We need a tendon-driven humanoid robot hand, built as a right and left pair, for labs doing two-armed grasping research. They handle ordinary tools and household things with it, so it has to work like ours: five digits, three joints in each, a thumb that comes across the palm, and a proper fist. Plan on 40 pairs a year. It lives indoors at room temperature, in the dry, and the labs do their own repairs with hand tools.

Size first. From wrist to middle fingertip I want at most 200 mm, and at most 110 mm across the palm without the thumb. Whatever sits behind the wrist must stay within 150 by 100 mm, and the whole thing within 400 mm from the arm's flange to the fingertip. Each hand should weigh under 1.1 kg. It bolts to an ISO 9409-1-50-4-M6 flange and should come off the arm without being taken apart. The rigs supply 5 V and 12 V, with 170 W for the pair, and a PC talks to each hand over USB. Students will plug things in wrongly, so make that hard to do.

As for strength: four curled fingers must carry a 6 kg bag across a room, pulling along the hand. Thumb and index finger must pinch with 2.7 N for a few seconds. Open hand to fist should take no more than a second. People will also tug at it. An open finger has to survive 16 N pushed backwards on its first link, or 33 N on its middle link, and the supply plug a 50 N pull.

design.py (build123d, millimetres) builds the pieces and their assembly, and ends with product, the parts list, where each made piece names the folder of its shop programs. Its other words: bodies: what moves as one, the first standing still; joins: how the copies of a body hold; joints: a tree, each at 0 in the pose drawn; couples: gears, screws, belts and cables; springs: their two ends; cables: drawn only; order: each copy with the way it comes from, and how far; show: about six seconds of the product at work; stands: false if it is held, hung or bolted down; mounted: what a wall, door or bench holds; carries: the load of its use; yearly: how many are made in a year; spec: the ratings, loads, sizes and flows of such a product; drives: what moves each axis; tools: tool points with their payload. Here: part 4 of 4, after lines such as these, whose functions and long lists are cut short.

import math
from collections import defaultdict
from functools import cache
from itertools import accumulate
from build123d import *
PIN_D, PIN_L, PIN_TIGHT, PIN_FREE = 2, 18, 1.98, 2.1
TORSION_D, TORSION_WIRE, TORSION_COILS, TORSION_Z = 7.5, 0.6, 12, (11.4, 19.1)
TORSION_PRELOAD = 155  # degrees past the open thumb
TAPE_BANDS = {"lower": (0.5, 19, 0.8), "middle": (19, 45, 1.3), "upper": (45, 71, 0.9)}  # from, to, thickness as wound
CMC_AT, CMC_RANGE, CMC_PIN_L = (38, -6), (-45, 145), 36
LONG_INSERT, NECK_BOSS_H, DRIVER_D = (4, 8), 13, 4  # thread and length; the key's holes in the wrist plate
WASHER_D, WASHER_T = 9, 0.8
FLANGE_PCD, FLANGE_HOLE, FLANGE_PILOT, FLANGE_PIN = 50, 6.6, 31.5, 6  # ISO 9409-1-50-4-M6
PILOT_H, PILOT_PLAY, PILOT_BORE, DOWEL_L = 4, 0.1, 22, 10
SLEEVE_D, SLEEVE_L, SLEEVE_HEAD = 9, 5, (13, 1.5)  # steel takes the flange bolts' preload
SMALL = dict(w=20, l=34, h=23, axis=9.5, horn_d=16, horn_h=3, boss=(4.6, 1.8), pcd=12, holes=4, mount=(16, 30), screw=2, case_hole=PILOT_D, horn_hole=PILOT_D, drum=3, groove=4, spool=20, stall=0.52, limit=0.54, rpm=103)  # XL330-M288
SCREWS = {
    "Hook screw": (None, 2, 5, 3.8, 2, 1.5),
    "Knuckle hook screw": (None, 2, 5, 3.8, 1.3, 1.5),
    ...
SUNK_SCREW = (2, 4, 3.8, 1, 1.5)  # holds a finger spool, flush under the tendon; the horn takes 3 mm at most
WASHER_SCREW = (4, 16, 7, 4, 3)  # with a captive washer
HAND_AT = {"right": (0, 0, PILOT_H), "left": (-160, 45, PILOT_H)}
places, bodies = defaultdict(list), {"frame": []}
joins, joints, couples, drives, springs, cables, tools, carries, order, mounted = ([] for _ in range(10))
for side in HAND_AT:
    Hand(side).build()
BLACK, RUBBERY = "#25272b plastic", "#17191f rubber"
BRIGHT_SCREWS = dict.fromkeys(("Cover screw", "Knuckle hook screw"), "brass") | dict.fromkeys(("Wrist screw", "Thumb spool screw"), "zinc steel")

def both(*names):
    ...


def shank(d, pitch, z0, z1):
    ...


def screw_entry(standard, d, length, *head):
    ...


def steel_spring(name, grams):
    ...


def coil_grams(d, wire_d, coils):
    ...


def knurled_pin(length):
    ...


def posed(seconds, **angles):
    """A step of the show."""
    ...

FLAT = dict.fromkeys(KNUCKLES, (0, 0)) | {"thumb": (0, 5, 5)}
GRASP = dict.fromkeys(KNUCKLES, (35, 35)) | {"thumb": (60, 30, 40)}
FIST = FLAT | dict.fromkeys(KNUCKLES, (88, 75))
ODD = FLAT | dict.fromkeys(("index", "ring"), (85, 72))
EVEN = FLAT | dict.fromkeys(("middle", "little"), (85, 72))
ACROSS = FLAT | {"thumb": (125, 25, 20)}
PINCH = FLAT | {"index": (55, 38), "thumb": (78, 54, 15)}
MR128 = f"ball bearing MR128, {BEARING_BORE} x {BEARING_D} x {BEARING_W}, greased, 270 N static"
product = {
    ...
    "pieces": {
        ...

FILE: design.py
        **{f"{side.capitalize()} torsion spring": steel_spring(f"torsion spring {TORSION_D} x {TORSION_WIRE}, {TORSION_COILS} coils, {side}-wound, free {TORSION_PRELOAD} degrees past the open thumb", coil_grams(TORSION_D, TORSION_WIRE, TORSION_COILS)) for side in HAND_AT},
        **{name: {"bought": f"rubberised cloth friction tape, {name.lower()}", "material": "rubber", "finish": RUBBERY, "grams": 2} for name in both(*[f"{band} tape" for band in TAPE_BANDS])},
        **{name: {"bought": f"rubberised cloth friction tape, {name.lower()}", "material": "rubber", "finish": RUBBERY, "grams": 0.7} for name in ("Tip tape", "Little tip tape")},
        "Flange dowel": {"bought": f"ISO2338 {FLANGE_PIN}x{DOWEL_L}"},
        "Flange sleeve": {"bought": f"headed compression limiter for M6, knurled, {FLANGE_HOLE} x {SLEEVE_D} x {SLEEVE_L}", "material": "steel", "finish": "zinc steel", "grams": 2.3},
        "Hinge pin": knurled_pin(PIN_L),
        "Thumb pin": knurled_pin(CMC_PIN_L),
        "Guide pin": knurled_pin(SMALL["w"]),
        "Spool bearing inner ring": {"bought": MR128, "material": "steel", "finish": "steel", "grams": 0.25},
        "Spool bearing outer ring": {"bought": MR128, "material": "steel", "finish": "steel", "grams": 0.45},
        **{f"Insert M{d}": {"bought": f"INSERT M{d}x{length}"} for d, length in ((2.5, 5), (3, 4), (4, 6))},
        "Long insert M4": {"bought": "INSERT M{}x{}".format(*LONG_INSERT)},
        "Washer screw": {"bought": "socket cap screw M{} x {} with captive washer".format(*WASHER_SCREW), "material": "steel", "finish": "zinc steel", "grams": 2.5, "threads": shank(WASHER_SCREW[0], 0.7, -WASHER_T, WASHER_T - WASHER_SCREW[1])},
        "Finger spool screw": {"bought": "thread-forming countersunk socket screw M{} x {}".format(*SUNK_SCREW), "material": "steel", "finish": "zinc steel", "grams": 0.1, "threads": shank(SUNK_SCREW[0], -0.4, -SUNK_SCREW[3], -SUNK_SCREW[1])},
        **{name: screw_entry(*sizes) | ({"finish": BRIGHT_SCREWS[name]} if name in BRIGHT_SCREWS else {}) for name, sizes in SCREWS.items()},
    },
    "bodies": bodies,
    "joins": joins,
    "joints": joints,
    "couples": couples,
    # Each drive only pulls its joint shut, and a spring opens it. Torques are for the straight joint, after the tube's loss; the levers are then
    # 5.9 mm at a knuckle, 4.8 at a middle joint and the thumb's knuckle, 2.6 at an end joint and 5.4 at the thumb's base, and 1.5 to 2 for a passing tendon.
    "drives": drives,
    "tools": tools,
    "carries": carries,
    "springs": springs,
    # Electrics of each hand. An outside supply feeds the inlet; the rocker switch breaks both rails and so cuts all drives.
    # Inlet, seen from outside, from the bottom up: 5 V, ground, 12 V, on both hands.
    # 5 V rail, 12 A at stall: red wire, switch, fuse F1 15 A, a 2 A fuse (F3 to F10) before each of the 3 A headers J1 to J8, one three-wire lead to each XL330 finger servo (1.5 A).
    # These are set to 0.8 A, a pull of 83 N, and count their angle over more than one turn.
    # 12 V rail, 2.1 A: yellow wire, switch, fuse F2 3 A, the 3 A headers J9 to J11, which take no finger servo's plug, one lead (PA to EH) to each XM430 thumb servo, bonded into it. An empty EH plug closes its spare socket.
    # These are set to 0.7 A of their 2.3 A, a pull of 83 N, which the tubes and the printed links bear.
    # Ground (black wire, 14.1 A at most) and the data line are common. Header J12 takes ground and data to the bridge, which USB powers.
    # Each servo holds its own driver, encoder and temperature sensor, and is set to shut down at 55 C to spare the PLA. There are no brakes, fans or other sensors.
    "cables": cables,  # the white ones are the PTFE tubes and the pink ones the tendons, braided line of 890 N
    # The tubes are pushed into the wrist plate first, and the hand is threaded down over them. Their upper ends are seated through the open back
    # of the palm, and the tendons threaded, before the cover goes on; each tendon is knotted before its pad is glued
    # At each start every servo winds in until its current rises, and takes that for its zero: so the spools take up what tubes and knots have settled.
    "order": order,
    "show": [
        posed(0.7, right=FLAT, left=FLAT),
        posed(0.9, right=FIST, left=FIST),
        posed(0.7, right=EVEN, left=ODD),
        posed(0.6, right=FLAT, left=FLAT),
        posed(0.8, right=ACROSS, left=ACROSS),
        posed(0.9, right=PINCH, left=PINCH),
        posed(0.6, right=FLAT, left=FLAT),
        posed(0.8, right=GRASP, left=GRASP),
        posed(0.8),
    ],
    "stands": False,
    "mounted": mounted,
    "spec": {
        "grams": 1900,
        "volts": 12,
        "watts": 170,  # two hands, each 60 W at 5 V and 25 W at 12 V; only the higher rail is named above
        "mates": [[base, "PCD 50"] for base in mounted],
        "loads": [
            {"on": "First link-1", "newtons": 16, "way": [0, 1, 0]},
            {"on": "Middle link-1", "newtons": 33, "way": [0, 1, 0]},
            {"on": "Supply inlet-1", "newtons": 50, "way": [0, -1, 0]},  # its plug is drawn
        ],
    },
}
